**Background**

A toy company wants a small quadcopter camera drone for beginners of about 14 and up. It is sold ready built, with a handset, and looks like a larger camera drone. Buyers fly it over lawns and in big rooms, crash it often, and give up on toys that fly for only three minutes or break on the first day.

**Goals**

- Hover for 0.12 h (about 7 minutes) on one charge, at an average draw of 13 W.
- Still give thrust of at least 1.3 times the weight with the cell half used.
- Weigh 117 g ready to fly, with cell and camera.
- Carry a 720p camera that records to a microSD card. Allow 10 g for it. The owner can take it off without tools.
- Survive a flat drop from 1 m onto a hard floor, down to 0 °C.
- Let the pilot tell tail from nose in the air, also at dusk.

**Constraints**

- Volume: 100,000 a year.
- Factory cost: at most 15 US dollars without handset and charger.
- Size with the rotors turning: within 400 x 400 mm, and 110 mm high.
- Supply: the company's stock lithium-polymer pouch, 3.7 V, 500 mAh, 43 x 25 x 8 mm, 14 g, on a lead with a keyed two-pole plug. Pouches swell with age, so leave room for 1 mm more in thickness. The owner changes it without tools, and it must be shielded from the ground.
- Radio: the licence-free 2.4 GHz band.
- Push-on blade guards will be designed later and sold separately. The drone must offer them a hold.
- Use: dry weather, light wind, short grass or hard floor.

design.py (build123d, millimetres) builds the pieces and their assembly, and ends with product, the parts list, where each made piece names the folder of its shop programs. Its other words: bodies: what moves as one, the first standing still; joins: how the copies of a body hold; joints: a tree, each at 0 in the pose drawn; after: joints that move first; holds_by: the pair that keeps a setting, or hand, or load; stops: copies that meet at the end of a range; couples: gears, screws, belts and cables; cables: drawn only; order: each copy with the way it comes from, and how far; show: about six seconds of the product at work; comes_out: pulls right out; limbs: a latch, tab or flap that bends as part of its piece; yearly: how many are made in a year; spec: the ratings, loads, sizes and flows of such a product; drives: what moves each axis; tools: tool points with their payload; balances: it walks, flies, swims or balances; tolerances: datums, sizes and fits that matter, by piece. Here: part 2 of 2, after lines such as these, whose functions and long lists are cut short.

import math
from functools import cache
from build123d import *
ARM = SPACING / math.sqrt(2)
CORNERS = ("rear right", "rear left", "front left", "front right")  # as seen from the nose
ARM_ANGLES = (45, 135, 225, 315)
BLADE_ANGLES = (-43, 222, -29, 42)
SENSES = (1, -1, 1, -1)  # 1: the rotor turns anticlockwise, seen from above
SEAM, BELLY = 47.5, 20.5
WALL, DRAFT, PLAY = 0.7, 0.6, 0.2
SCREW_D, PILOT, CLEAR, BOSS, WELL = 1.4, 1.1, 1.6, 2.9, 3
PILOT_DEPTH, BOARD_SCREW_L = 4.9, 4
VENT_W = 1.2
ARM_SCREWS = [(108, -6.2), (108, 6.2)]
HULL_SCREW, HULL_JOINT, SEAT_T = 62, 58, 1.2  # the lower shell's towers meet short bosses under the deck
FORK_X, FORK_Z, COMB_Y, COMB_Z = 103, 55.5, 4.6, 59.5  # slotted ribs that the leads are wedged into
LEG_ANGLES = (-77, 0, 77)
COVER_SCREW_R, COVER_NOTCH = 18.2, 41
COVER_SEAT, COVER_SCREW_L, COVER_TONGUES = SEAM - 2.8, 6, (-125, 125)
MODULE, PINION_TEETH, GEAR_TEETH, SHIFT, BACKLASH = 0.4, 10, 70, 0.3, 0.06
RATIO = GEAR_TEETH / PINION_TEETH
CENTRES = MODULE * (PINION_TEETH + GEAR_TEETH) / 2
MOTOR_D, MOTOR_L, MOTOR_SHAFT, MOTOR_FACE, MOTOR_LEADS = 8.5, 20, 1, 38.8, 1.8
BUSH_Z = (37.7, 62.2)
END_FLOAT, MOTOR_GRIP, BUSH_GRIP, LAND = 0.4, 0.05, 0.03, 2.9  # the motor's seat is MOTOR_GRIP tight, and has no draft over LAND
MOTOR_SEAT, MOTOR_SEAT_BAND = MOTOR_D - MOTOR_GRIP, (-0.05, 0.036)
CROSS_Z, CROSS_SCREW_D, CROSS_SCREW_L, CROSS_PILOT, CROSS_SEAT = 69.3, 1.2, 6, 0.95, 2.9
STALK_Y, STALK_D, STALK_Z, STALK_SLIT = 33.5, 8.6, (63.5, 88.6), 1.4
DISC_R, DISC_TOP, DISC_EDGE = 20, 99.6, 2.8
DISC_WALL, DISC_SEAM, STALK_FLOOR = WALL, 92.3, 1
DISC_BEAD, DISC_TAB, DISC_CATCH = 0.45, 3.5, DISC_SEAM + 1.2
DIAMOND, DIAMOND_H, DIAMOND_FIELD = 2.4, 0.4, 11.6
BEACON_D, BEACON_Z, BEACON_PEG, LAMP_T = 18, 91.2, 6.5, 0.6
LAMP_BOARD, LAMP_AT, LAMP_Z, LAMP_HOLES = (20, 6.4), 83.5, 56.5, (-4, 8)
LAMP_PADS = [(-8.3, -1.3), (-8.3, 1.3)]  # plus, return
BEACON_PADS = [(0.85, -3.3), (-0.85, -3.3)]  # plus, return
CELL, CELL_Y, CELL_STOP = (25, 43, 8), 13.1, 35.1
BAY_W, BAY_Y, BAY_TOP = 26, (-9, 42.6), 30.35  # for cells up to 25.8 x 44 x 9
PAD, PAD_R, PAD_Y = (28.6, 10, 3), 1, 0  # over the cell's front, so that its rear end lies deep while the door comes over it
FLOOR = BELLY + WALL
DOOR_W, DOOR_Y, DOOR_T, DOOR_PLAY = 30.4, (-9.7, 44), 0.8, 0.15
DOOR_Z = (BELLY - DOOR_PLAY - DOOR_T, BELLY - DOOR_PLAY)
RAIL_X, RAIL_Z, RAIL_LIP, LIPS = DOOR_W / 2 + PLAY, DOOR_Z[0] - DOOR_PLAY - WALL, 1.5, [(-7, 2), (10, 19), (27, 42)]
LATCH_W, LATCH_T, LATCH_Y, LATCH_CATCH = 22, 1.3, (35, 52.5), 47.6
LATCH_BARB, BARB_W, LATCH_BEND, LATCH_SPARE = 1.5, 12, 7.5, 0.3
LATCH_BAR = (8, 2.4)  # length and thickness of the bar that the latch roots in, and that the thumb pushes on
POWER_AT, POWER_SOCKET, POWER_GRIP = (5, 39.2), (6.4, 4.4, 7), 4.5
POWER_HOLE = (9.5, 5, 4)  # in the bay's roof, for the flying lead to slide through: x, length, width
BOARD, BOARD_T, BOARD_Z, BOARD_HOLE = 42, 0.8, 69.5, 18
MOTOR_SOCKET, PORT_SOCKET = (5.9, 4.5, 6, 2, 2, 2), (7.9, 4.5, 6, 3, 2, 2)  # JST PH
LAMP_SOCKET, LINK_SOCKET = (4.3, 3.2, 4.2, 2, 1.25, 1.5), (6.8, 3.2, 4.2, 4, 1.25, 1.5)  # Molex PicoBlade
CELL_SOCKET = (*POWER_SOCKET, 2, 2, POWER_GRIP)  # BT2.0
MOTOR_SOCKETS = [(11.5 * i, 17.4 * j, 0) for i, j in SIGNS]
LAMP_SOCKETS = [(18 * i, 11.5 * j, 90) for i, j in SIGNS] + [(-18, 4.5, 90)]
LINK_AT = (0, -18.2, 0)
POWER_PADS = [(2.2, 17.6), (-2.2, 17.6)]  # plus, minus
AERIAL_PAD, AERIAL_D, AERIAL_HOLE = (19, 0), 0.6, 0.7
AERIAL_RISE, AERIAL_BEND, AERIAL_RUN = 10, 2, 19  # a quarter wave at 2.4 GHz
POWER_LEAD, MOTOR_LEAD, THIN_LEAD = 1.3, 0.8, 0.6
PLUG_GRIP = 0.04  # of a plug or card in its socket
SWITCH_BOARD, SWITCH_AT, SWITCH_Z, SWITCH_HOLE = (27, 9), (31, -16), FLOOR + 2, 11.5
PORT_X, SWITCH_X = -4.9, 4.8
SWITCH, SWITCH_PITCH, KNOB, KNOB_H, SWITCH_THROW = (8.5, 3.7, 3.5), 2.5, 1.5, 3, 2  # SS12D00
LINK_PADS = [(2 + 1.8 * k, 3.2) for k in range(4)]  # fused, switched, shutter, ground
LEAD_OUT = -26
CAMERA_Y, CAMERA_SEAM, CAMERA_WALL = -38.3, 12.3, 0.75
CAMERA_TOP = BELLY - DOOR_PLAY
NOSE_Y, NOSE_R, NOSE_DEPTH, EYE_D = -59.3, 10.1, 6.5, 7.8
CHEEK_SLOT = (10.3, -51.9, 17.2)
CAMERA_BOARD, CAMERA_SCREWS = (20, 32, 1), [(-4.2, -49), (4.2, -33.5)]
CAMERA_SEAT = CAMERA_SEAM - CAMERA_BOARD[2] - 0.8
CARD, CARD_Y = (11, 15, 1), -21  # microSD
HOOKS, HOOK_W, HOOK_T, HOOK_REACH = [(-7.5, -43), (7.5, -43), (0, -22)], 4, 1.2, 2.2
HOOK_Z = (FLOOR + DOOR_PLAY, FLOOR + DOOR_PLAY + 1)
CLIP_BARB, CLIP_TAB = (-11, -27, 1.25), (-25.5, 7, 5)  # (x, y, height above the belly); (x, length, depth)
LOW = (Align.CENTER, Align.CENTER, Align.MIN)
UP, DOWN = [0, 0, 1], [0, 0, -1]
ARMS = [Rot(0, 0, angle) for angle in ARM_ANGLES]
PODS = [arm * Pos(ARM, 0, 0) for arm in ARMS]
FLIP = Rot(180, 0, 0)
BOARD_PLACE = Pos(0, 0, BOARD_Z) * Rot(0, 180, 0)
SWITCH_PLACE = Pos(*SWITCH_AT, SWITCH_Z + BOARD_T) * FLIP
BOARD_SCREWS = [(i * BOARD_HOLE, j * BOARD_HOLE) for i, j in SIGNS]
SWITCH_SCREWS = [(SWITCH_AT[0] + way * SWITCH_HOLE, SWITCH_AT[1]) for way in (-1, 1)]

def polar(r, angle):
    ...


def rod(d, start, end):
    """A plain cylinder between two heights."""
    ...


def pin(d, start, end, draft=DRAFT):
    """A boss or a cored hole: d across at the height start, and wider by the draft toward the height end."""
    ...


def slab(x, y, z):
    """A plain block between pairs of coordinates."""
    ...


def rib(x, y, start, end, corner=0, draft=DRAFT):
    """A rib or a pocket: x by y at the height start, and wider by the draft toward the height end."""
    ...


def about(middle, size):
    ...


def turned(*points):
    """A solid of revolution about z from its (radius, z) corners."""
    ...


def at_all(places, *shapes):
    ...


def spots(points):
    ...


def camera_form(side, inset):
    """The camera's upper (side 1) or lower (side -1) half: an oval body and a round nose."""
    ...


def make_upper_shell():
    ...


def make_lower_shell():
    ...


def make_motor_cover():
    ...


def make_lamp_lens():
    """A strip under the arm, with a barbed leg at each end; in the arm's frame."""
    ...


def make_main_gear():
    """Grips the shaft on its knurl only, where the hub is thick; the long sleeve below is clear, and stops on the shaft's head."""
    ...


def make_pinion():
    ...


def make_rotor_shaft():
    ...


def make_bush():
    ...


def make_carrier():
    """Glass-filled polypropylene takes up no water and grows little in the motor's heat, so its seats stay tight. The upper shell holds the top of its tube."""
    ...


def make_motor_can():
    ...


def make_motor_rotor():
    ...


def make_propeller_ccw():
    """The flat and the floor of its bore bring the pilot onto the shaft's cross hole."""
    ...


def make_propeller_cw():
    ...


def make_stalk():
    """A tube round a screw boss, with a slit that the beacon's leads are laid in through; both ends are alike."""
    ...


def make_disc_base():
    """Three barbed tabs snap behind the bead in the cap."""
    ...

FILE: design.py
def make_disc_cap():
    with BuildPart() as diamond:
        with BuildSketch(Plane.XY.offset(DISC_TOP)):
            Rectangle(DIAMOND - 0.3, DIAMOND - 0.3)
        extrude(amount=DIAMOND_H, taper=60)
    with BuildPart() as cap:
        add(pin(2 * DISC_R - 0.16, DISC_TOP, DISC_SEAM))
        fillet(cap.edges().sort_by(Axis.Z)[-1], DISC_EDGE)
        with BuildPart(mode=Mode.SUBTRACT) as room:
            add(pin(2 * (DISC_R - DISC_WALL) - 0.14, DISC_TOP - DISC_WALL, DISC_SEAM))
            fillet(room.edges().sort_by(Axis.Z)[-1], DISC_EDGE - DISC_WALL)
        foot, roof = BEACON_Z + LAMP_T + 1.5 * PLAY, DISC_TOP - DISC_WALL
        add(pin(WELL + 2 * DISC_WALL + 0.1, foot, roof))  # a post round the screw's head leads a landing on the disc straight into the stalk
        add(pin(WELL - 0.1, roof, foot), mode=Mode.SUBTRACT)
        r, z = DISC_R - DISC_WALL, DISC_SEAM + 0.7  # the bead, which is stripped off the core
        add(turned((r + 0.2, z - 0.6), (r, z - 0.6), (r - DISC_BEAD + 0.05, z), (r - DISC_BEAD, z + 0.3), (r + 0.2, z + 0.3)))
        field = [Rot(0, 0, 45) * place for place in GridLocations(DIAMOND, DIAMOND, 10, 10).local_locations if place.position.length < DIAMOND_FIELD]
        add(at_all(field, diamond.part))
    return cap.part


# ---------------------------------------------------------------- Battery door and the cell's pad

def make_battery_door():
    """Closed, to shield the pouch. Slides out to the rear once the tip of its latch, which stands past the belly, is drawn down."""
    (bottom, top), (front, rear), (root, tip) = DOOR_Z, DOOR_Y, LATCH_Y
    with BuildPart() as door:
        with BuildSketch(Plane.YZ):  # the front edge is bevelled, to ride over the cell and into the lips
            Polygon((front, bottom + 0.1), (front + 0.5, bottom), (rear, bottom), (rear, top), (front + 2, top), (front, top - 0.3), align=None)
        extrude(amount=DOOR_W / 2, both=True)
        with BuildSketch(Plane.XY.offset(bottom)):
            with Locations((0, root)):
                Rectangle(LATCH_W + 2, rear, align=(Align.CENTER, Align.MIN))
        extrude(amount=DOOR_T, mode=Mode.SUBTRACT)
        with BuildSketch(Plane.XY.offset(top)):
            with Locations((0, root - 3)):
                RectangleRounded(LATCH_W, tip - root + 3, 2, align=(Align.CENTER, Align.MIN))
        extrude(amount=-LATCH_T)
        with BuildSketch(Plane.XY.offset(top)):
            with Locations((0, root)):
                RectangleRounded(2 * (RAIL_X - RAIL_LIP - PLAY), LATCH_BAR[0], 1, align=(Align.CENTER, Align.MAX))
        extrude(amount=-LATCH_BAR[1])
        with BuildSketch(Plane.YZ):  # the barb, with its lead-in toward the nose
            catch = LATCH_CATCH - LATCH_SPARE
            Polygon((catch - 3.4, top), (catch, top), (catch, BELLY + LATCH_BARB), (catch - 0.7, BELLY + LATCH_BARB), align=None)
        extrude(amount=BARB_W / 2, both=True)
    return door.part


def make_cell_pad():
    """Drawn at its free thickness; the cell squeezes it by a third."""
    with BuildPart() as pad:
        with BuildSketch():
            RectangleRounded(*PAD[:2], PAD_R)
        extrude(amount=PAD[2])
    return pad.part


# ---------------------------------------------------------------- Camera

def camera_eye():
    """The plain round hole for the lens, whose shoulder stays behind the nose."""
    with BuildPart() as eye:
        with Locations(Plane((0, NOSE_Y, CAMERA_SEAM), z_dir=(0, -1, 0))):
            Cylinder(EYE_D / 2, 2 * NOSE_DEPTH, align=LOW)
    return eye.part


def cheek_slots():
    x, y, z = CHEEK_SLOT
    return [Pos(way * x, y) * Rot(0, 0, -way * 45) * rib((-way * 1.2, way * 5), about(0, VENT_W), z, BELLY + 1) for way in (-1, 1)]


def hook_windows():
    """The steel that forms a hook's underside comes up through these."""
    return [slab(about(x, HOOK_W), (y - HOOK_REACH, y), (CAMERA_TOP - CAMERA_WALL - 0.1, HOOK_Z[0])) for x, y in HOOKS]


def camera_notches():
    """Let the card in, and grip the three leads between the halves."""
    return [slab(about(0, CARD[0] + 0.6), (CARD_Y, CARD_Y + CARD[1]), (CAMERA_SEAM, CAMERA_SEAM + 1.8)), slab((11, 21), about(LEAD_OUT, 2.4), (CAMERA_SEAM, CAMERA_SEAM + THIN_LEAD))]


def make_camera_top():
    with BuildPart() as room:
        add(camera_form(1, CAMERA_WALL))
        add(at_all(spots(CAMERA_SCREWS), pin(BOSS, CAMERA_SEAM, BELLY)), mode=Mode.SUBTRACT)
    with BuildPart() as top:
        add(camera_form(1, 0))
        add([room.part, camera_eye(), *cheek_slots()], mode=Mode.SUBTRACT)
        add([slab(about(x, HOOK_W), (y - HOOK_REACH, y + HOOK_T), (CAMERA_TOP, HOOK_Z[1])) for x, y in HOOKS])
        add(hook_windows(), mode=Mode.SUBTRACT)
        x, y, high = CLIP_BARB
        with BuildSketch(Plane.YZ.offset(x)):  # the barb that the belly's clip drops behind
            Polygon((y - 2.4, CAMERA_TOP), (y, CAMERA_TOP), (y, BELLY + high), (y - 0.7, BELLY + high), align=None)
        extrude(amount=1.3, both=True)
        add(at_all(spots(CAMERA_SCREWS), rod(PILOT, CAMERA_SEAM, CAMERA_SEAM + PILOT_DEPTH)), mode=Mode.SUBTRACT)
        add(camera_notches(), mode=Mode.SUBTRACT)
    return top.part


def camera_wells():
    return at_all(spots(CAMERA_SCREWS), pin(WELL, CAMERA_SEAT, 0))


def make_camera_bottom():
    with BuildPart() as room:
        add(camera_form(-1, WALL))
        add(at_all(spots(CAMERA_SCREWS), pin(WELL + 2 * CAMERA_WALL, CAMERA_SEAM - CAMERA_BOARD[2], 0)), mode=Mode.SUBTRACT)
    with BuildPart() as bottom:
        add(camera_form(-1, 0))
        add([room.part, camera_eye(), *camera_wells()], mode=Mode.SUBTRACT)
        add(at_all(spots(CAMERA_SCREWS), rod(CLEAR, CAMERA_SEAT - 0.1, CAMERA_SEAM)), mode=Mode.SUBTRACT)
    return bottom.part


def make_camera_board():
    w, length, t = CAMERA_BOARD
    with BuildPart() as board:
        add(slab(about(0, w), about(CAMERA_Y, length), (CAMERA_SEAM - t, CAMERA_SEAM)))
        add(slab(about(1, 7), about(CAMERA_Y - 4, 7), (CAMERA_SEAM, CAMERA_SEAM + 1)))
        add(slab(about(0, CARD[0] + 1.4), (CARD_Y - CARD[1] / 2 - 0.7, CAMERA_Y + length / 2), (CAMERA_SEAM, CAMERA_SEAM + 1.8)))
        add(slab(about(0, CARD[0] - PLUG_GRIP), about(CARD_Y, CARD[1]), (CAMERA_SEAM + 0.4, CAMERA_SEAM + 0.4 + CARD[2])), mode=Mode.SUBTRACT)
        add(at_all(spots(CAMERA_SCREWS), rod(CLEAR, CAMERA_SEAM - t, CAMERA_SEAM)), mode=Mode.SUBTRACT)
    return board.part


def make_camera_lens():
    back, front = CAMERA_Y - CAMERA_BOARD[1] / 2, NOSE_Y - NOSE_DEPTH + 0.7
    with BuildPart() as lens:
        add(slab(about(0, 8), (back - 4, back), about(CAMERA_SEAM, 8)))
        with Locations(Plane((0, back, CAMERA_SEAM), z_dir=(0, -1, 0))):
            Cylinder(EYE_D / 2 - 0.1, back - front, align=LOW)
            Cylinder(EYE_D / 2 + 0.5, back - front - 1.2, align=LOW)  # the shoulder behind the nose
        with Locations((0, front - 2.2, CAMERA_SEAM)):
            Sphere(3, mode=Mode.SUBTRACT)
    return lens.part


def make_memory_card():
    with BuildPart() as card:
        add(slab(about(0, CARD[0]), about(CARD_Y, CARD[1]), (CAMERA_SEAM + 0.4, CAMERA_SEAM + 0.4 + CARD[2])))
    return card.part


# ---------------------------------------------------------------- Boards and bought parts

def make_flight_board():
    with BuildPart() as board:
        with BuildSketch():
            RectangleRounded(BOARD, BOARD, 3)
            with GridLocations(2 * BOARD_HOLE, 2 * BOARD_HOLE, 2, 2):
                Circle(CLEAR / 2, mode=Mode.SUBTRACT)
            with Locations(AERIAL_PAD):
                Circle(AERIAL_HOLE / 2, mode=Mode.SUBTRACT)
        extrude(amount=BOARD_T)
    return board.part


def make_switch_board():
    with BuildPart() as board:
        with BuildSketch():
            RectangleRounded(*SWITCH_BOARD, 2)
            with GridLocations(2 * SWITCH_HOLE, 0, 2, 1):
                Circle(CLEAR / 2, mode=Mode.SUBTRACT)
        extrude(amount=BOARD_T)
    return board.part


def make_power_switch():
    with BuildPart() as switch:
        Box(*SWITCH, align=LOW)
        add(slab(about(0, KNOB + SWITCH_THROW), about(0, KNOB + 0.1), (SWITCH[2] - 1.5, SWITCH[2])), mode=Mode.SUBTRACT)
    return switch.part


def make_switch_slider():
    with BuildPart() as slider:
        add(slab(about(SWITCH_THROW / 2, KNOB), about(0, KNOB), (SWITCH[2] - 1.5, SWITCH[2] + KNOB_H)))
    return slider.part


def make_aerial():
    with BuildPart() as aerial:
        with BuildLine(Plane.XZ):
            top = AERIAL_RISE + AERIAL_BEND
            FilletPolyline((0, 0), (0, top), (AERIAL_BEND + AERIAL_RUN, top), radius=AERIAL_BEND)
        with BuildSketch():
            Circle(AERIAL_D / 2)
        sweep()
    return aerial.part


def make_lamp_board():
    with BuildPart() as board:
        with BuildSketch():
            RectangleRounded(*LAMP_BOARD, 1)
            with Locations(*((x, 0) for x in LAMP_HOLES)):
                Circle(CLEAR / 2, mode=Mode.SUBTRACT)
        extrude(amount=LAMP_T)
    return board.part


def make_beacon_board():
    with BuildPart() as board:
        with BuildSketch():
            Circle(BEACON_D / 2)
            with Locations((0, 0), (0, BEACON_PEG)):
                Circle(CLEAR / 2, mode=Mode.SUBTRACT)
        extrude(amount=LAMP_T)
    return board.part


def make_cell():
    with BuildPart() as cell:
        Box(*CELL, align=LOW)
        fillet(cell.edges().filter_by(Axis.Y), 1.5)
    return cell.part


def plug_body(size, start, end, tight=0):
    """The keyed section that a plug and its socket share."""
    w, d = size[:2]
    with BuildPart() as part:
        add([slab(about(0, w - 1 + tight), about(0, d - 1.4 + tight), (start, end)), slab(about(0, 1), (0, d / 2 - 0.3), (start, end))])
    return part.part


def make_socket(size):
    with BuildPart() as socket:
        Box(*size[:3], align=LOW)
        add(plug_body(size, 1.2, size[2]), mode=Mode.SUBTRACT)
    return socket.part


def make_plug(size):
    """Its flange is as wide as the socket, and seats on it."""
    w, d, h, *_, flange = size
    with BuildPart() as plug:
        add([plug_body(size, 1.2, h, PLUG_GRIP), slab(about(0, w), about(0, d), (h, h + flange))])
    return plug.part


def make_screw(d, length):
    """A pan-head screw for plastics, with a cross recess."""
    r, head, high = d / 2, 0.95 * d, 0.83 * d
    with BuildPart() as screw:
        add(turned((0, -length), (0.2 * r, -length), (r, 0.8 * d - length), (r, 0), (head, 0), (head, 0.48 * d), (0.7 * head, high), (0, high)))
        with Locations((0, 0, high)):
            for turn in (0, 90):
                Box(d, 0.22 * d, 0.8 * d, rotation=(0, 0, turn), mode=Mode.SUBTRACT)
    return screw.part


# ---------------------------------------------------------------- Wiring

def on_board(sockets):
    return [BOARD_PLACE * Pos(x, y, BOARD_T) * Rot(0, 0, turn) for x, y, turn in sockets]


ON_STALK = Pos(0, STALK_Y)
LAMP_PLACES = [arm * Pos(LAMP_AT, 0, LAMP_Z) * FLIP for arm in ARMS]
PORT_PLACE, SLIDER_PLACE = (SWITCH_PLACE * Pos(x, 0, BOARD_T) for x in (PORT_X, SWITCH_X))
POWER_PLACE = Plane((*POWER_AT, DOOR_Z[1] + POWER_SOCKET[1] / 2), x_dir=(0, 1, 0), z_dir=(-1, 0, 0)).location


def point(place, *at):
    return tuple((place * Pos(*at)).position)


def poles(place, size, z=None):
    """Where the leads leave a plug, from pin 1 on; or the connector's poles at the height z."""
    _, _, high, count, pitch, flange = size
    return [point(place, (k - (count - 1) / 2) * pitch, 0, high + flange if z is None else z) for k in range(count)]


def wire(d, colour, points, start, end):
    """A lead through points in the frame, leaving and arriving along the given directions."""
    points = [Vector(point) for point in points]
    ways = [Vector(start), *((b - a).normalized() + (c - b).normalized() for a, b, c in zip(points, points[1:], points[2:])), Vector(end)]
    return {"d": d, "finish": f"{colour} plastic", "through": [["frame", [round(v, 2) for v in point], [round(v, 2) for v in way.normalized()]] for point, way in zip(points, ways)]}


def into(pole, start):
    """The last bend of a lead that comes from start, and rises into a plug under the flight board."""
    back = Vector(start[0] - pole[0], start[1] - pole[1]).normalized()
    return [start, tuple(Vector(pole) + 5 * back - Vector(0, 0, 5)), pole]


def arm_leads():
    """Pin 1 of every socket is plus, and takes the red or the white lead. A pair is too short to reach another arm's socket."""
    wires, x, top = [], ARM - CENTRES, MOTOR_FACE + MOTOR_L
    for arm, sense, lamp, motor_plug, lamp_plug in zip(ARMS, SENSES, LAMP_PLACES, on_board(MOTOR_SOCKETS), on_board(LAMP_SOCKETS)):
        colours = ("white", "black") if sense > 0 else ("red", "blue")  # the motor hangs shaft down behind one mesh: seen from its shaft's end, it turns as its rotor does from above
        for pole, side, colour in zip(poles(motor_plug, MOTOR_SOCKET), (sense, -sense), colours):  # plus goes to the other brush where the rotor turns the other way
            y = side * MOTOR_LEAD / 2
            way = [(x, side * MOTOR_LEADS, top), (x - 3.5, 4 * y, top + 2.6), (x - 13, y, 56.5), (FORK_X, y, FORK_Z + 1.8), (LAMP_AT + LAMP_HOLES[1], 2.7 + y, LAMP_Z + 1.5),
                   (LAMP_AT + LAMP_HOLES[0], 3.2 + y, LAMP_Z + 3), (HULL_SCREW, COMB_Y + y, COMB_Z + 1.8), (HULL_SCREW - 10, COMB_Y + y, COMB_Z - 1)]
            *way, last = [point(arm, *at) for at in way]
            wires.append(wire(MOTOR_LEAD, colour, way + into(pole, last), UP, UP))
        for pole, pad, side, colour in zip(poles(lamp_plug, LAMP_SOCKET), LAMP_PADS, (1, -1), ("red", "black")):
            y = side * THIN_LEAD / 2 - COMB_Y
            way = [point(arm, *at) for at in ((HULL_SCREW + 9, y + 2.6, COMB_Z + 1), (HULL_SCREW, y, COMB_Z + 1.8))]
            wires.append(wire(THIN_LEAD, colour, [point(lamp, *pad), *way, *into(pole, point(arm, HULL_SCREW - 10, y, COMB_Z + 1.5))], UP, UP))
    return wires


def beacon_leads():
    wires = []
    for pole, pad, side, colour in zip(poles(on_board(LAMP_SOCKETS)[4], LAMP_SOCKET), BEACON_PADS, (-1, 1), ("red", "black")):
        x, y = 2.4, side * 0.3
        way = [(*pad, BEACON_Z), (x, y - 1.6, BEACON_Z - 1.2), (x, y, STALK_Z[1] - 1), (x, y, sum(STALK_Z) / 2), (x, y, STALK_Z[0]), (6, y - 6, STALK_Z[0] - 8)]
        wires.append(wire(0.5, colour, [*(point(ON_STALK, *at) for at in way), *into(pole, (8 + y, 12, 52))], DOWN, UP))
    return wires


def power_leads():
    """The socket hangs on a flying lead, whose loop in the hull lets it come 50 mm out of the bay to be plugged in the fingers."""
    wires, (hole, *_) = [], POWER_HOLE
    for pad, back, front, side, colour in zip(POWER_PADS, poles(POWER_PLACE, CELL_SOCKET, 0), poles(POWER_PLACE, CELL_SOCKET), (-1, 1), ("red", "black")):
        start, y = point(BOARD_PLACE, *pad, BOARD_T), back[1]
        loop = [(start[0] - 3, 16, 54 + side), (-17 + side, 13 + side, 46), (-26 - side, 25, 42), (-14, y - 2, 42), (3, y, 40), (hole, y, BAY_TOP + WALL / 2), (hole - 0.2, y, back[2] + 3)]
        wires.append(wire(POWER_LEAD, colour, [start, *loop, back], DOWN, (-1, 0, 0)))
        lane, roof = CELL_STOP + 2.5 + 0.7 * side, BAY_TOP - POWER_LEAD
        fold = [(9 + 0.8 * side, CELL_Y + CELL[1] / 2, roof - 2.5), (6.5 + 0.5 * side, lane - 0.3, roof - 0.5), (-2, lane + 1, roof), (front[0] - 1, y, roof), (front[0] - 5, y, (roof + front[2]) / 2), front]
        wires.append(wire(POWER_LEAD, colour, fold, (0, 1, 0), (1, 0, 0)))
    return wires


def belly_leads():
    """The switch board's lead is long enough to plug in with the shells open like a book; the camera's lies outside."""
    wires, z = [], CAMERA_SEAM + THIN_LEAD / 2
    for k, (pole, pad, colour) in enumerate(zip(poles(on_board([LINK_AT])[0], LINK_SOCKET), LINK_PADS, ("red", "orange", "yellow", "black"))):
        start, apart = point(SWITCH_PLACE, *pad), 0.7 * k
        wires.append(wire(THIN_LEAD, colour, [start, (start[0] - 3, -25, 34 + apart), (14, -36, 38 + apart), (-18, -34, 42 + apart), *into(pole, (-20, -22, 48 + apart))], UP, UP))
    for k, (pole, colour) in enumerate(zip(poles(PORT_PLACE, PORT_SOCKET), ("red", "yellow", "black"))):
        lane, (x, y, _) = LEAD_OUT + 0.7 * (1 - k), pole
        wires.append(wire(THIN_LEAD, colour, [(8, lane, z), (16, lane, z), (x - 3, lane + 1.5, z), (x, y - 3.5, z - 0.3), pole], (1, 0, 0), UP))
    return wires


# ---------------------------------------------------------------- Assembly

ROTORS = [Pos(pod.position) * Rot(0, 0, angle) for pod, angle in zip(PODS, BLADE_ANGLES)]
SHAFTS = [rotor * Rot(0, 0, 90 - 90 * sense) for rotor, sense in zip(ROTORS, SENSES)]  # the flat faces the screw's head
MOTORS = [pod * Pos(-CENTRES, 0) for pod in PODS]
PINIONS = [motor * Rot(0, 0, 180 / PINION_TEETH - RATIO * (blade_angle - arm_angle)) for motor, blade_angle, arm_angle in zip(MOTORS, BLADE_ANGLES, ARM_ANGLES)]
CROSS_SCREWS = [shaft * Pos(0, CROSS_SEAT, CROSS_Z) * Rot(-90, 0, 0) for shaft in SHAFTS]


def from_below(frames, points, z):
    return [frame * Pos(x, y, z) * FLIP for frame in frames for x, y in points]


def copies(piece, count, first=1):
    return [f"{piece}-{k}" for k in range(first, first + count)]


def put(names, way, travel=30):
    return {"put": [names] if isinstance(names, str) else names, "from": way, "travel": travel}


if __name__ == "__main__":
    board_screw, short_screw, long_screw = (make_screw(SCREW_D, length) for length in (BOARD_SCREW_L, 5, 8))
    assembly = Compound(children=[
        Location() * make_lower_shell(),  # Lower shell-1
        Location() * make_upper_shell(),  # Upper shell-1
        *at_all(PODS, make_motor_cover()),  # Motor cover
        *at_all(PODS, make_carrier()),  # Carrier
        *at_all([pod * Pos(0, 0, z) for pod in PODS for z in BUSH_Z], make_bush()),  # Bush
        *at_all(MOTORS, make_motor_can()),  # Motor can
        *at_all(PINIONS, make_motor_rotor()),  # Motor rotor
        *at_all(PINIONS, make_pinion()),  # Pinion
        *at_all(ROTORS, make_main_gear()),  # Main gear
        *at_all(SHAFTS, make_rotor_shaft()),  # Rotor shaft
        *at_all(ROTORS[::2], make_propeller_ccw()),  # Propeller CCW
        *at_all(ROTORS[1::2], make_propeller_cw()),  # Propeller CW
        *at_all(CROSS_SCREWS, make_screw(CROSS_SCREW_D, CROSS_SCREW_L)),  # Propeller screw
        *at_all(ARMS, make_lamp_lens()),  # Lamp lens
        *at_all(LAMP_PLACES, make_lamp_board()),  # Lamp board
        ON_STALK * make_stalk(),  # Stalk-1
        ON_STALK * make_disc_base(),  # Disc base-1
        ON_STALK * make_disc_cap(),  # Disc cap-1
        ON_STALK * Pos(0, 0, BEACON_Z) * make_beacon_board(),  # Beacon board-1
        Location() * make_battery_door(),  # Battery door-1
        Pos(0, PAD_Y, BAY_TOP - PAD[2]) * make_cell_pad(),  # Cell pad-1
        Pos(0, CELL_Y, DOOR_Z[1]) * make_cell(),  # Cell-1
        POWER_PLACE * make_socket(CELL_SOCKET),  # Battery socket-1
        POWER_PLACE * make_plug(CELL_SOCKET),  # Battery plug-1
        BOARD_PLACE * make_flight_board(),  # Flight board-1
        BOARD_PLACE * Pos(*AERIAL_PAD, -0.5) * make_aerial(),  # Aerial-1
        *at_all(on_board(MOTOR_SOCKETS), make_socket(MOTOR_SOCKET)),  # Motor socket
        *at_all(on_board(MOTOR_SOCKETS), make_plug(MOTOR_SOCKET)),  # Motor plug
        *at_all(on_board(LAMP_SOCKETS), make_socket(LAMP_SOCKET)),  # Lamp socket
        *at_all(on_board(LAMP_SOCKETS), make_plug(LAMP_SOCKET)),  # Lamp plug
        *at_all(on_board([LINK_AT]), make_socket(LINK_SOCKET)),  # Switch socket
        *at_all(on_board([LINK_AT]), make_plug(LINK_SOCKET)),  # Switch plug
        SWITCH_PLACE * make_switch_board(),  # Switch board-1
        SLIDER_PLACE * make_power_switch(),  # Power switch-1
        SLIDER_PLACE * make_switch_slider(),  # Switch slider-1
        PORT_PLACE * make_socket(PORT_SOCKET),  # Camera socket-1
        PORT_PLACE * make_plug(PORT_SOCKET),  # Camera plug-1
        Location() * make_camera_top(),  # Camera top-1
        Location() * make_camera_bottom(),  # Camera bottom-1
        Location() * make_camera_board(),  # Camera board-1
        Location() * make_camera_lens(),  # Camera lens-1
        Location() * make_memory_card(),  # Memory card-1
        *at_all(from_below(ARMS, ARM_SCREWS, SEAM - SEAT_T) + from_below(ARMS, [(HULL_SCREW, 0)], HULL_JOINT - SEAT_T), short_screw),  # Shell screw
        *at_all(from_below(PODS, [polar(COVER_SCREW_R, angle) for angle in LEG_ANGLES], COVER_SEAT), make_screw(SCREW_D, COVER_SCREW_L)),  # Cover screw
        *at_all(from_below(ARMS, [(LAMP_AT + LAMP_HOLES[0], 0)], LAMP_Z - LAMP_T), board_screw),  # Lamp screw
        *at_all(from_below([Location()], BOARD_SCREWS, BOARD_Z - BOARD_T), board_screw),  # Board screw
        *at_all(spots((x, y, SWITCH_Z + BOARD_T) for x, y in SWITCH_SCREWS), board_screw),  # Switch screw
        *at_all(from_below([Location()], CAMERA_SCREWS, CAMERA_SEAT), short_screw),  # Camera screw
        ON_STALK * Pos(0, 0, STALK_Z[0] - STALK_FLOOR) * FLIP * short_screw,  # Stalk screw-1
        ON_STALK * Pos(0, 0, BEACON_Z + LAMP_T) * long_screw,  # Disc screw-1
    ])

NUMBERS = (1, 2, 3, 4)
PROPELLERS = ("Propeller CCW-1", "Propeller CW-1", "Propeller CCW-2", "Propeller CW-2")
WHITE = "#f4f4f0 plastic"
MOTOR = "coreless brushed motor 8.5 x 20 mm, 3.7 V, knurled 1 mm shaft, 42000 rpm unloaded, 0.55 ohm, 1.8 A at full throttle; seen from the shaft's end, clockwise with red and blue leads, anticlockwise with white and black"
SLIDE_SWITCH = "slide switch SS12D00, one pole, 0.5 A"
CAMERA = "720p camera module 3.7 V 0.5 W with lens and microSD socket"


def made(name, material, finish):
    return {name: {"folder": name.lower().replace(" ", "_"), "material": material, "finish": finish}}


def bought(name, what, finish, material, grams):
    return {name: {"bought": what, "finish": finish, "material": material, "grams": grams}}


def spin(turns, more=(0, 0, 0, 0)):
    return {corner: 360 * sense * (turns + extra) for corner, sense, extra in zip(CORNERS, SENSES, more)}


product = {
    "name": "Toy quadcopter with camera",
    "yearly": 100000,
    "pieces": {
        # The white PP is a stiff impact copolymer, so that arms, feet and blades bend in a crash and don't crack in the cold
        **made("Upper shell", "PP", WHITE), **made("Lower shell", "PP", WHITE), **made("Motor cover", "PP", WHITE),
        **made("Propeller CCW", "PP", WHITE), **made("Propeller CW", "PP", WHITE),
        **made("Battery door", "PP", WHITE), **made("Cell pad", "foam", "black foam"),
        **made("Camera top", "PP", WHITE), **made("Camera bottom", "PP", WHITE), **made("Stalk", "ABS", WHITE),
        **made("Disc base", "PP", "clear"), **made("Disc cap", "PP", "clear"), **made("Lamp lens", "PC", "clear"),
        **made("Carrier", "PP-GF30", "black plastic"), **made("Pinion", "PA6", WHITE), **made("Main gear", "acetal (POM)", WHITE),
        **made("Rotor shaft", "stainless steel 304", "stainless steel"), **made("Aerial", "copper", "copper"),
        **made("Flight board", "FR4", "green plastic"), **made("Switch board", "FR4", "green plastic"),
        **made("Lamp board", "FR4", "#a8622c plastic"), **made("Beacon board", "FR4", "#7a3b22 plastic"),
        **bought("Motor can", MOTOR, "nickel", "steel", 4.7), **bought("Motor rotor", MOTOR, "steel", "steel", 0.14),
        **bought("Bush", "oiled sintered bronze plain bearing 2 x 4 x 2", "bronze", "sintered bronze", 0.13),
        **bought("Cell", "lithium-polymer pouch cell 3.7 V 500 mAh 25C, 43 x 25 x 8, with protection board and thermistor", "aluminium", "lithium polymer", 14),
        **bought("Battery socket", "BT2.0 in-line battery socket, two poles, keyed, 9 A", "red plastic", "PA6", 0.25),
        **bought("Battery plug", "BT2.0 battery plug, two poles, keyed, 9 A", "red plastic", "PA6", 0.2),
        **bought("Motor socket", "JST B2B-PH-K socket, two poles, 2 A", WHITE, "PA6", 0.12), **bought("Motor plug", "JST PHR-2 plug, 2 A", WHITE, "PA6", 0.08),
        **bought("Lamp socket", "Molex PicoBlade 53047-0210 socket, 1 A", WHITE, "PA6", 0.05), **bought("Lamp plug", "Molex PicoBlade 51021-0200 plug, 1 A", WHITE, "PA6", 0.03),
        **bought("Switch socket", "Molex PicoBlade 53047-0410 socket, 1 A", WHITE, "PA6", 0.08), **bought("Switch plug", "Molex PicoBlade 51021-0400 plug, 1 A", WHITE, "PA6", 0.05),
        **bought("Power switch", SLIDE_SWITCH, "nickel", "steel", 0.25), **bought("Switch slider", SLIDE_SWITCH, "black plastic", "acetal (POM)", 0.03),
        **bought("Camera socket", "JST B3B-PH-K socket, three poles, 2 A", WHITE, "PA6", 0.17), **bought("Camera plug", "JST PHR-3 plug, 2 A", WHITE, "PA6", 0.11),
        **bought("Camera board", CAMERA, "red plastic", "FR4", 2), **bought("Camera lens", CAMERA, "black plastic", "PC", 0.8),
        **bought("Memory card", "microSD card", "black plastic", "ABS", 0.25),
        **{f"{place} screw": {"bought": f"TAPPING {SCREW_D}x{BOARD_SCREW_L}"} for place in ("Lamp", "Board", "Switch")},
        **{f"{place} screw": {"bought": f"TAPPING {SCREW_D}x5"} for place in ("Shell", "Camera", "Stalk")},
        "Cover screw": {"bought": f"TAPPING {SCREW_D}x{COVER_SCREW_L}"}, "Disc screw": {"bought": f"TAPPING {SCREW_D}x8"},
        "Propeller screw": {"bought": f"TAPPING {CROSS_SCREW_D}x{CROSS_SCREW_L}"},
    },
    "bodies": {
        "frame": ["Lower shell-1"],
        **{f"{corner} rotor": [propeller, f"Rotor shaft-{n}", f"Main gear-{n}", f"Propeller screw-{n}"] for corner, propeller, n in zip(CORNERS, PROPELLERS, NUMBERS)},
        **{f"{corner} armature": [f"Motor rotor-{n}", f"Pinion-{n}"] for corner, n in zip(CORNERS, NUMBERS)},
        "door": ["Battery door-1"],
        "slider": ["Switch slider-1"],
    },

    "joins": [
        *([f"{a}-{n}", f"{b}-{n}", how] for n in NUMBERS for a, b, how in (("Motor can", "Carrier", "press"), ("Pinion", "Motor rotor", "press"), ("Main gear", "Rotor shaft", "press"), ("Motor plug", "Motor socket", "press"))),
        *([f"Bush-{2 * n - k}", f"Carrier-{n}", "press"] for n in NUMBERS for k in (0, 1)),
        *([lens, "Lower shell-1", "snap"] for lens in copies("Lamp lens", 4)),
        *([socket, "Flight board-1", "solder"] for socket in copies("Motor socket", 4) + copies("Lamp socket", 5) + ["Switch socket-1", "Aerial-1"]),
        *([plug, socket, "press"] for plug, socket in zip(copies("Lamp plug", 5), copies("Lamp socket", 5))),
        ["Switch plug-1", "Switch socket-1", "press"], ["Power switch-1", "Switch board-1", "solder"],
        ["Battery plug-1", "Battery socket-1", "press"], ["Cell pad-1", "Lower shell-1", "snap"],
        ["Camera socket-1", "Switch board-1", "solder"], ["Camera plug-1", "Camera socket-1", "press"],
        ["Camera top-1", "Lower shell-1", "snap"], ["Memory card-1", "Camera board-1", "press"],
        ["Disc cap-1", "Disc base-1", "snap"],
    ],
    "joints": [
        *({"name": corner, "type": "hinge", "on": "frame", "moves": f"{corner} rotor", "at": [pod.position.X, pod.position.Y, SEAM], "axis": UP} for corner, pod in zip(CORNERS, PODS)),
        *({"name": f"{corner} motor", "type": "hinge", "on": "frame", "moves": f"{corner} armature", "at": [motor.position.X, motor.position.Y, SEAM], "axis": UP} for corner, motor in zip(CORNERS, MOTORS)),
        {"name": "door", "type": "slide", "on": "frame", "moves": "door", "at": [0, CELL_Y, DOOR_Z[0]], "axis": [0, 1, 0], "range": [0, DOOR_Y[1] - DOOR_Y[0]],
         "after": {"latch": LATCH_BEND}, "holds_by": ["Battery door-1", "Lower shell-1"], "comes_out": True},
        {"name": "power", "type": "slide", "on": "frame", "moves": "slider", "at": list(SLIDER_PLACE.position), "axis": [-1, 0, 0], "range": [0, SWITCH_THROW], "holds_by": ["Switch slider-1", "Power switch-1"]},
    ],
    "limbs": [{"name": "latch", "of": "Battery door-1", "box": [[-LATCH_W / 2 - 0.3, LATCH_Y[0], RAIL_Z - 1], [LATCH_W / 2 + 0.3, LATCH_Y[1] + 1, FLOOR + 1]],
               "at": [0, LATCH_Y[0], DOOR_Z[1] - LATCH_T / 2], "axis": [-1, 0, 0], "range": [0, LATCH_BEND]}],
    "stops": [{"joint": "door", "at": 0, "between": ["Battery door-1", "Lower shell-1"]},
              *({"joint": "power", "at": at, "between": ["Switch slider-1", "Power switch-1"]} for at in (0, SWITCH_THROW))],
    "couples": [{"follows": f"{corner} motor", "drive": corner, "ratio": -RATIO, "between": [f"Pinion-{n}", f"Main gear-{n}"]} for corner, n in zip(CORNERS, NUMBERS)],
    # At the rotor, with 90% through gears and bushes: hover is 3,200 rpm, 5.2 mN m and 1.1 A; rated is 1.3 A; full throttle on a fresh cell is
    # 4,200 rpm, 8.8 mN m and 1.8 A, for 0.57 N of thrust. That is 1.7 times the weight, and 1.5 times at half charge.
    "drives": [{"joint": corner, "by": [f"Motor can-{n}", f"Motor rotor-{n}"], "rated": 0.0063, "peak": 0.0088, "speed": 25200, "brake": False} for corner, n in zip(CORNERS, NUMBERS)],
    "tools": [{"on": "Lower shell-1", "at": [0, CAMERA_Y, BELLY], "payload_kg": 0.01}],
    "balances": True,
    # Rails: VBAT, 3.7 V from the cell through the battery plug, 3.6 A in hover and 7.5 A at most; VSW, 0.3 A, from VBAT through the resettable fuse F1 and the
    # power switch, for lamps, camera and regulator; +3V0 from the regulator, 40 mA, for controller, gyro and radio.
    # Motors: VBAT, a low-side MOSFET (Q1 to Q4) with a freewheel diode and a shunt each, sockets J1 to J4, two leads along each arm. A blocked motor would draw 6.7 A:
    # the controller reads each shunt, holds each motor to the 2 A of its plug (8 A in all, of the battery plug's 9), and stops all four when one stays at that limit.
    # Lamps: VSW and Q5, sockets J5 to J9, two leads along each arm and two up the stalk. Switch board: socket J10 and four leads. Camera: VSW, trigger and ground from its port.
    # Gyro and radio are on the board; the aerial is a quarter-wave wire. There are no brakes or encoders. The switch is the stop: without VSW the gates are pulled down.
    "cables": arm_leads() + beacon_leads() + power_leads() + belly_leads(),
    # The upper shell is wired whole, lying on its back. The beacon's plug goes through the windows of disc base and shell, and its leads into the stalk's slit, before these are screwed on.
    # Before the belly is closed, its one lead is plugged in, and the battery socket is passed down through the keyhole in the bay's roof.
    "order": [
        *({"group": f"motor {n}", "steps": [{"put": [f"Motor can-{n}", f"Motor rotor-{n}"]}, put(f"Pinion-{n}", DOWN, 8)]} for n in NUMBERS),
        *({"group": f"spindle {n}", "steps": [{"put": [f"Rotor shaft-{n}"]}, put(f"Main gear-{n}", UP, 50)]} for n in NUMBERS),
        *({"group": f"drive {n}", "steps": [{"put": [f"Carrier-{n}"]}, put(f"Bush-{2 * n - 1}", DOWN, 6), put(f"Bush-{2 * n}", UP, 6), put(f"@motor {n}", UP, 40)]} for n in NUMBERS),
        *({"group": f"pod {n}", "steps": [{"put": [f"Motor cover-{n}"]}, put(f"@spindle {n}", UP, 30), put(f"@drive {n}", UP, 45)]} for n in NUMBERS),
        {"group": "controller", "steps": [{"put": ["Flight board-1"]}, put(copies("Motor socket", 4) + copies("Lamp socket", 5) + ["Switch socket-1"], DOWN, 10), put("Aerial-1", DOWN, 10)]},
        {"group": "switch", "steps": [{"put": ["Switch board-1"]}, put(["Power switch-1", "Switch slider-1"], DOWN, 10), put("Camera socket-1", DOWN, 10)]},
        {"group": "belly", "steps": [{"put": ["Lower shell-1"]}, put(copies("Lamp lens", 4), DOWN), put("Cell pad-1", DOWN), put("@switch", UP, 40), put(copies("Switch screw", 2), UP)]},
        {"group": "camera", "steps": [
            {"put": ["Camera top-1"]}, put(["Camera board-1", "Camera lens-1"], DOWN), put("Camera bottom-1", DOWN), put(copies("Camera screw", 2), DOWN), put("Memory card-1", [0, 1, 0], 20)]},
        {"put": ["Upper shell-1"]},
        put("Stalk-1", UP), put("Stalk screw-1", DOWN), put("Disc base-1", UP), put("Beacon board-1", UP), put("Disc screw-1", UP), put("Disc cap-1", UP),
        put("@controller", DOWN, 35), put(copies("Board screw", 4), DOWN),
        *(put(f"@pod {n}", DOWN, 35) for n in NUMBERS), put(copies("Cover screw", 12), DOWN, 55), put(copies("Motor plug", 4), DOWN),
        *(put(f"Lamp {piece}-{n}", DOWN) for n in NUMBERS for piece in ("board", "screw")), put(copies("Lamp plug", 5) + ["Switch plug-1"], DOWN),
        put("@belly", DOWN, 60), put(copies("Shell screw", 12), DOWN, 45),
        put(list(PROPELLERS), UP, 20),
        *(put(f"Propeller screw-{n}", [round(v, 4) for v in place.z_axis.direction], 12) for n, place in zip(NUMBERS, CROSS_SCREWS)),
        {"put": ["@camera"], "path": [[0, HOOK_REACH + 0.1, 0], [0, 0, -25]]}, put("Camera plug-1", DOWN, 12),
        {"group": "connector", "steps": [{"put": ["Battery socket-1"]}, put("Battery plug-1", [-1, 0, 0], 10)]},
        put("@connector", DOWN, 20), put("Cell-1", DOWN, 20), put("Battery door-1", [0, 1, 0], 65),
    ],
    "show": [
        {"light": True, "seconds": 0.5},
        {"move": spin(1), "seconds": 1.5},
        {"move": spin(6), "seconds": 2, "steady": True},
        {"move": spin(10, (2, 2, 0, 0)), "seconds": 2, "steady": True},
    ],
    "tolerances": {"Carrier": {"features": [{"at": [-CENTRES, MOTOR_SEAT / 2, MOTOR_FACE + LAND / 2], "size": list(MOTOR_SEAT_BAND)}]}},
    "spec": {"size": [None, None, 100], "grams": 117, "volts": 3.7, "watts": 13, "run_hours": 0.12},
}
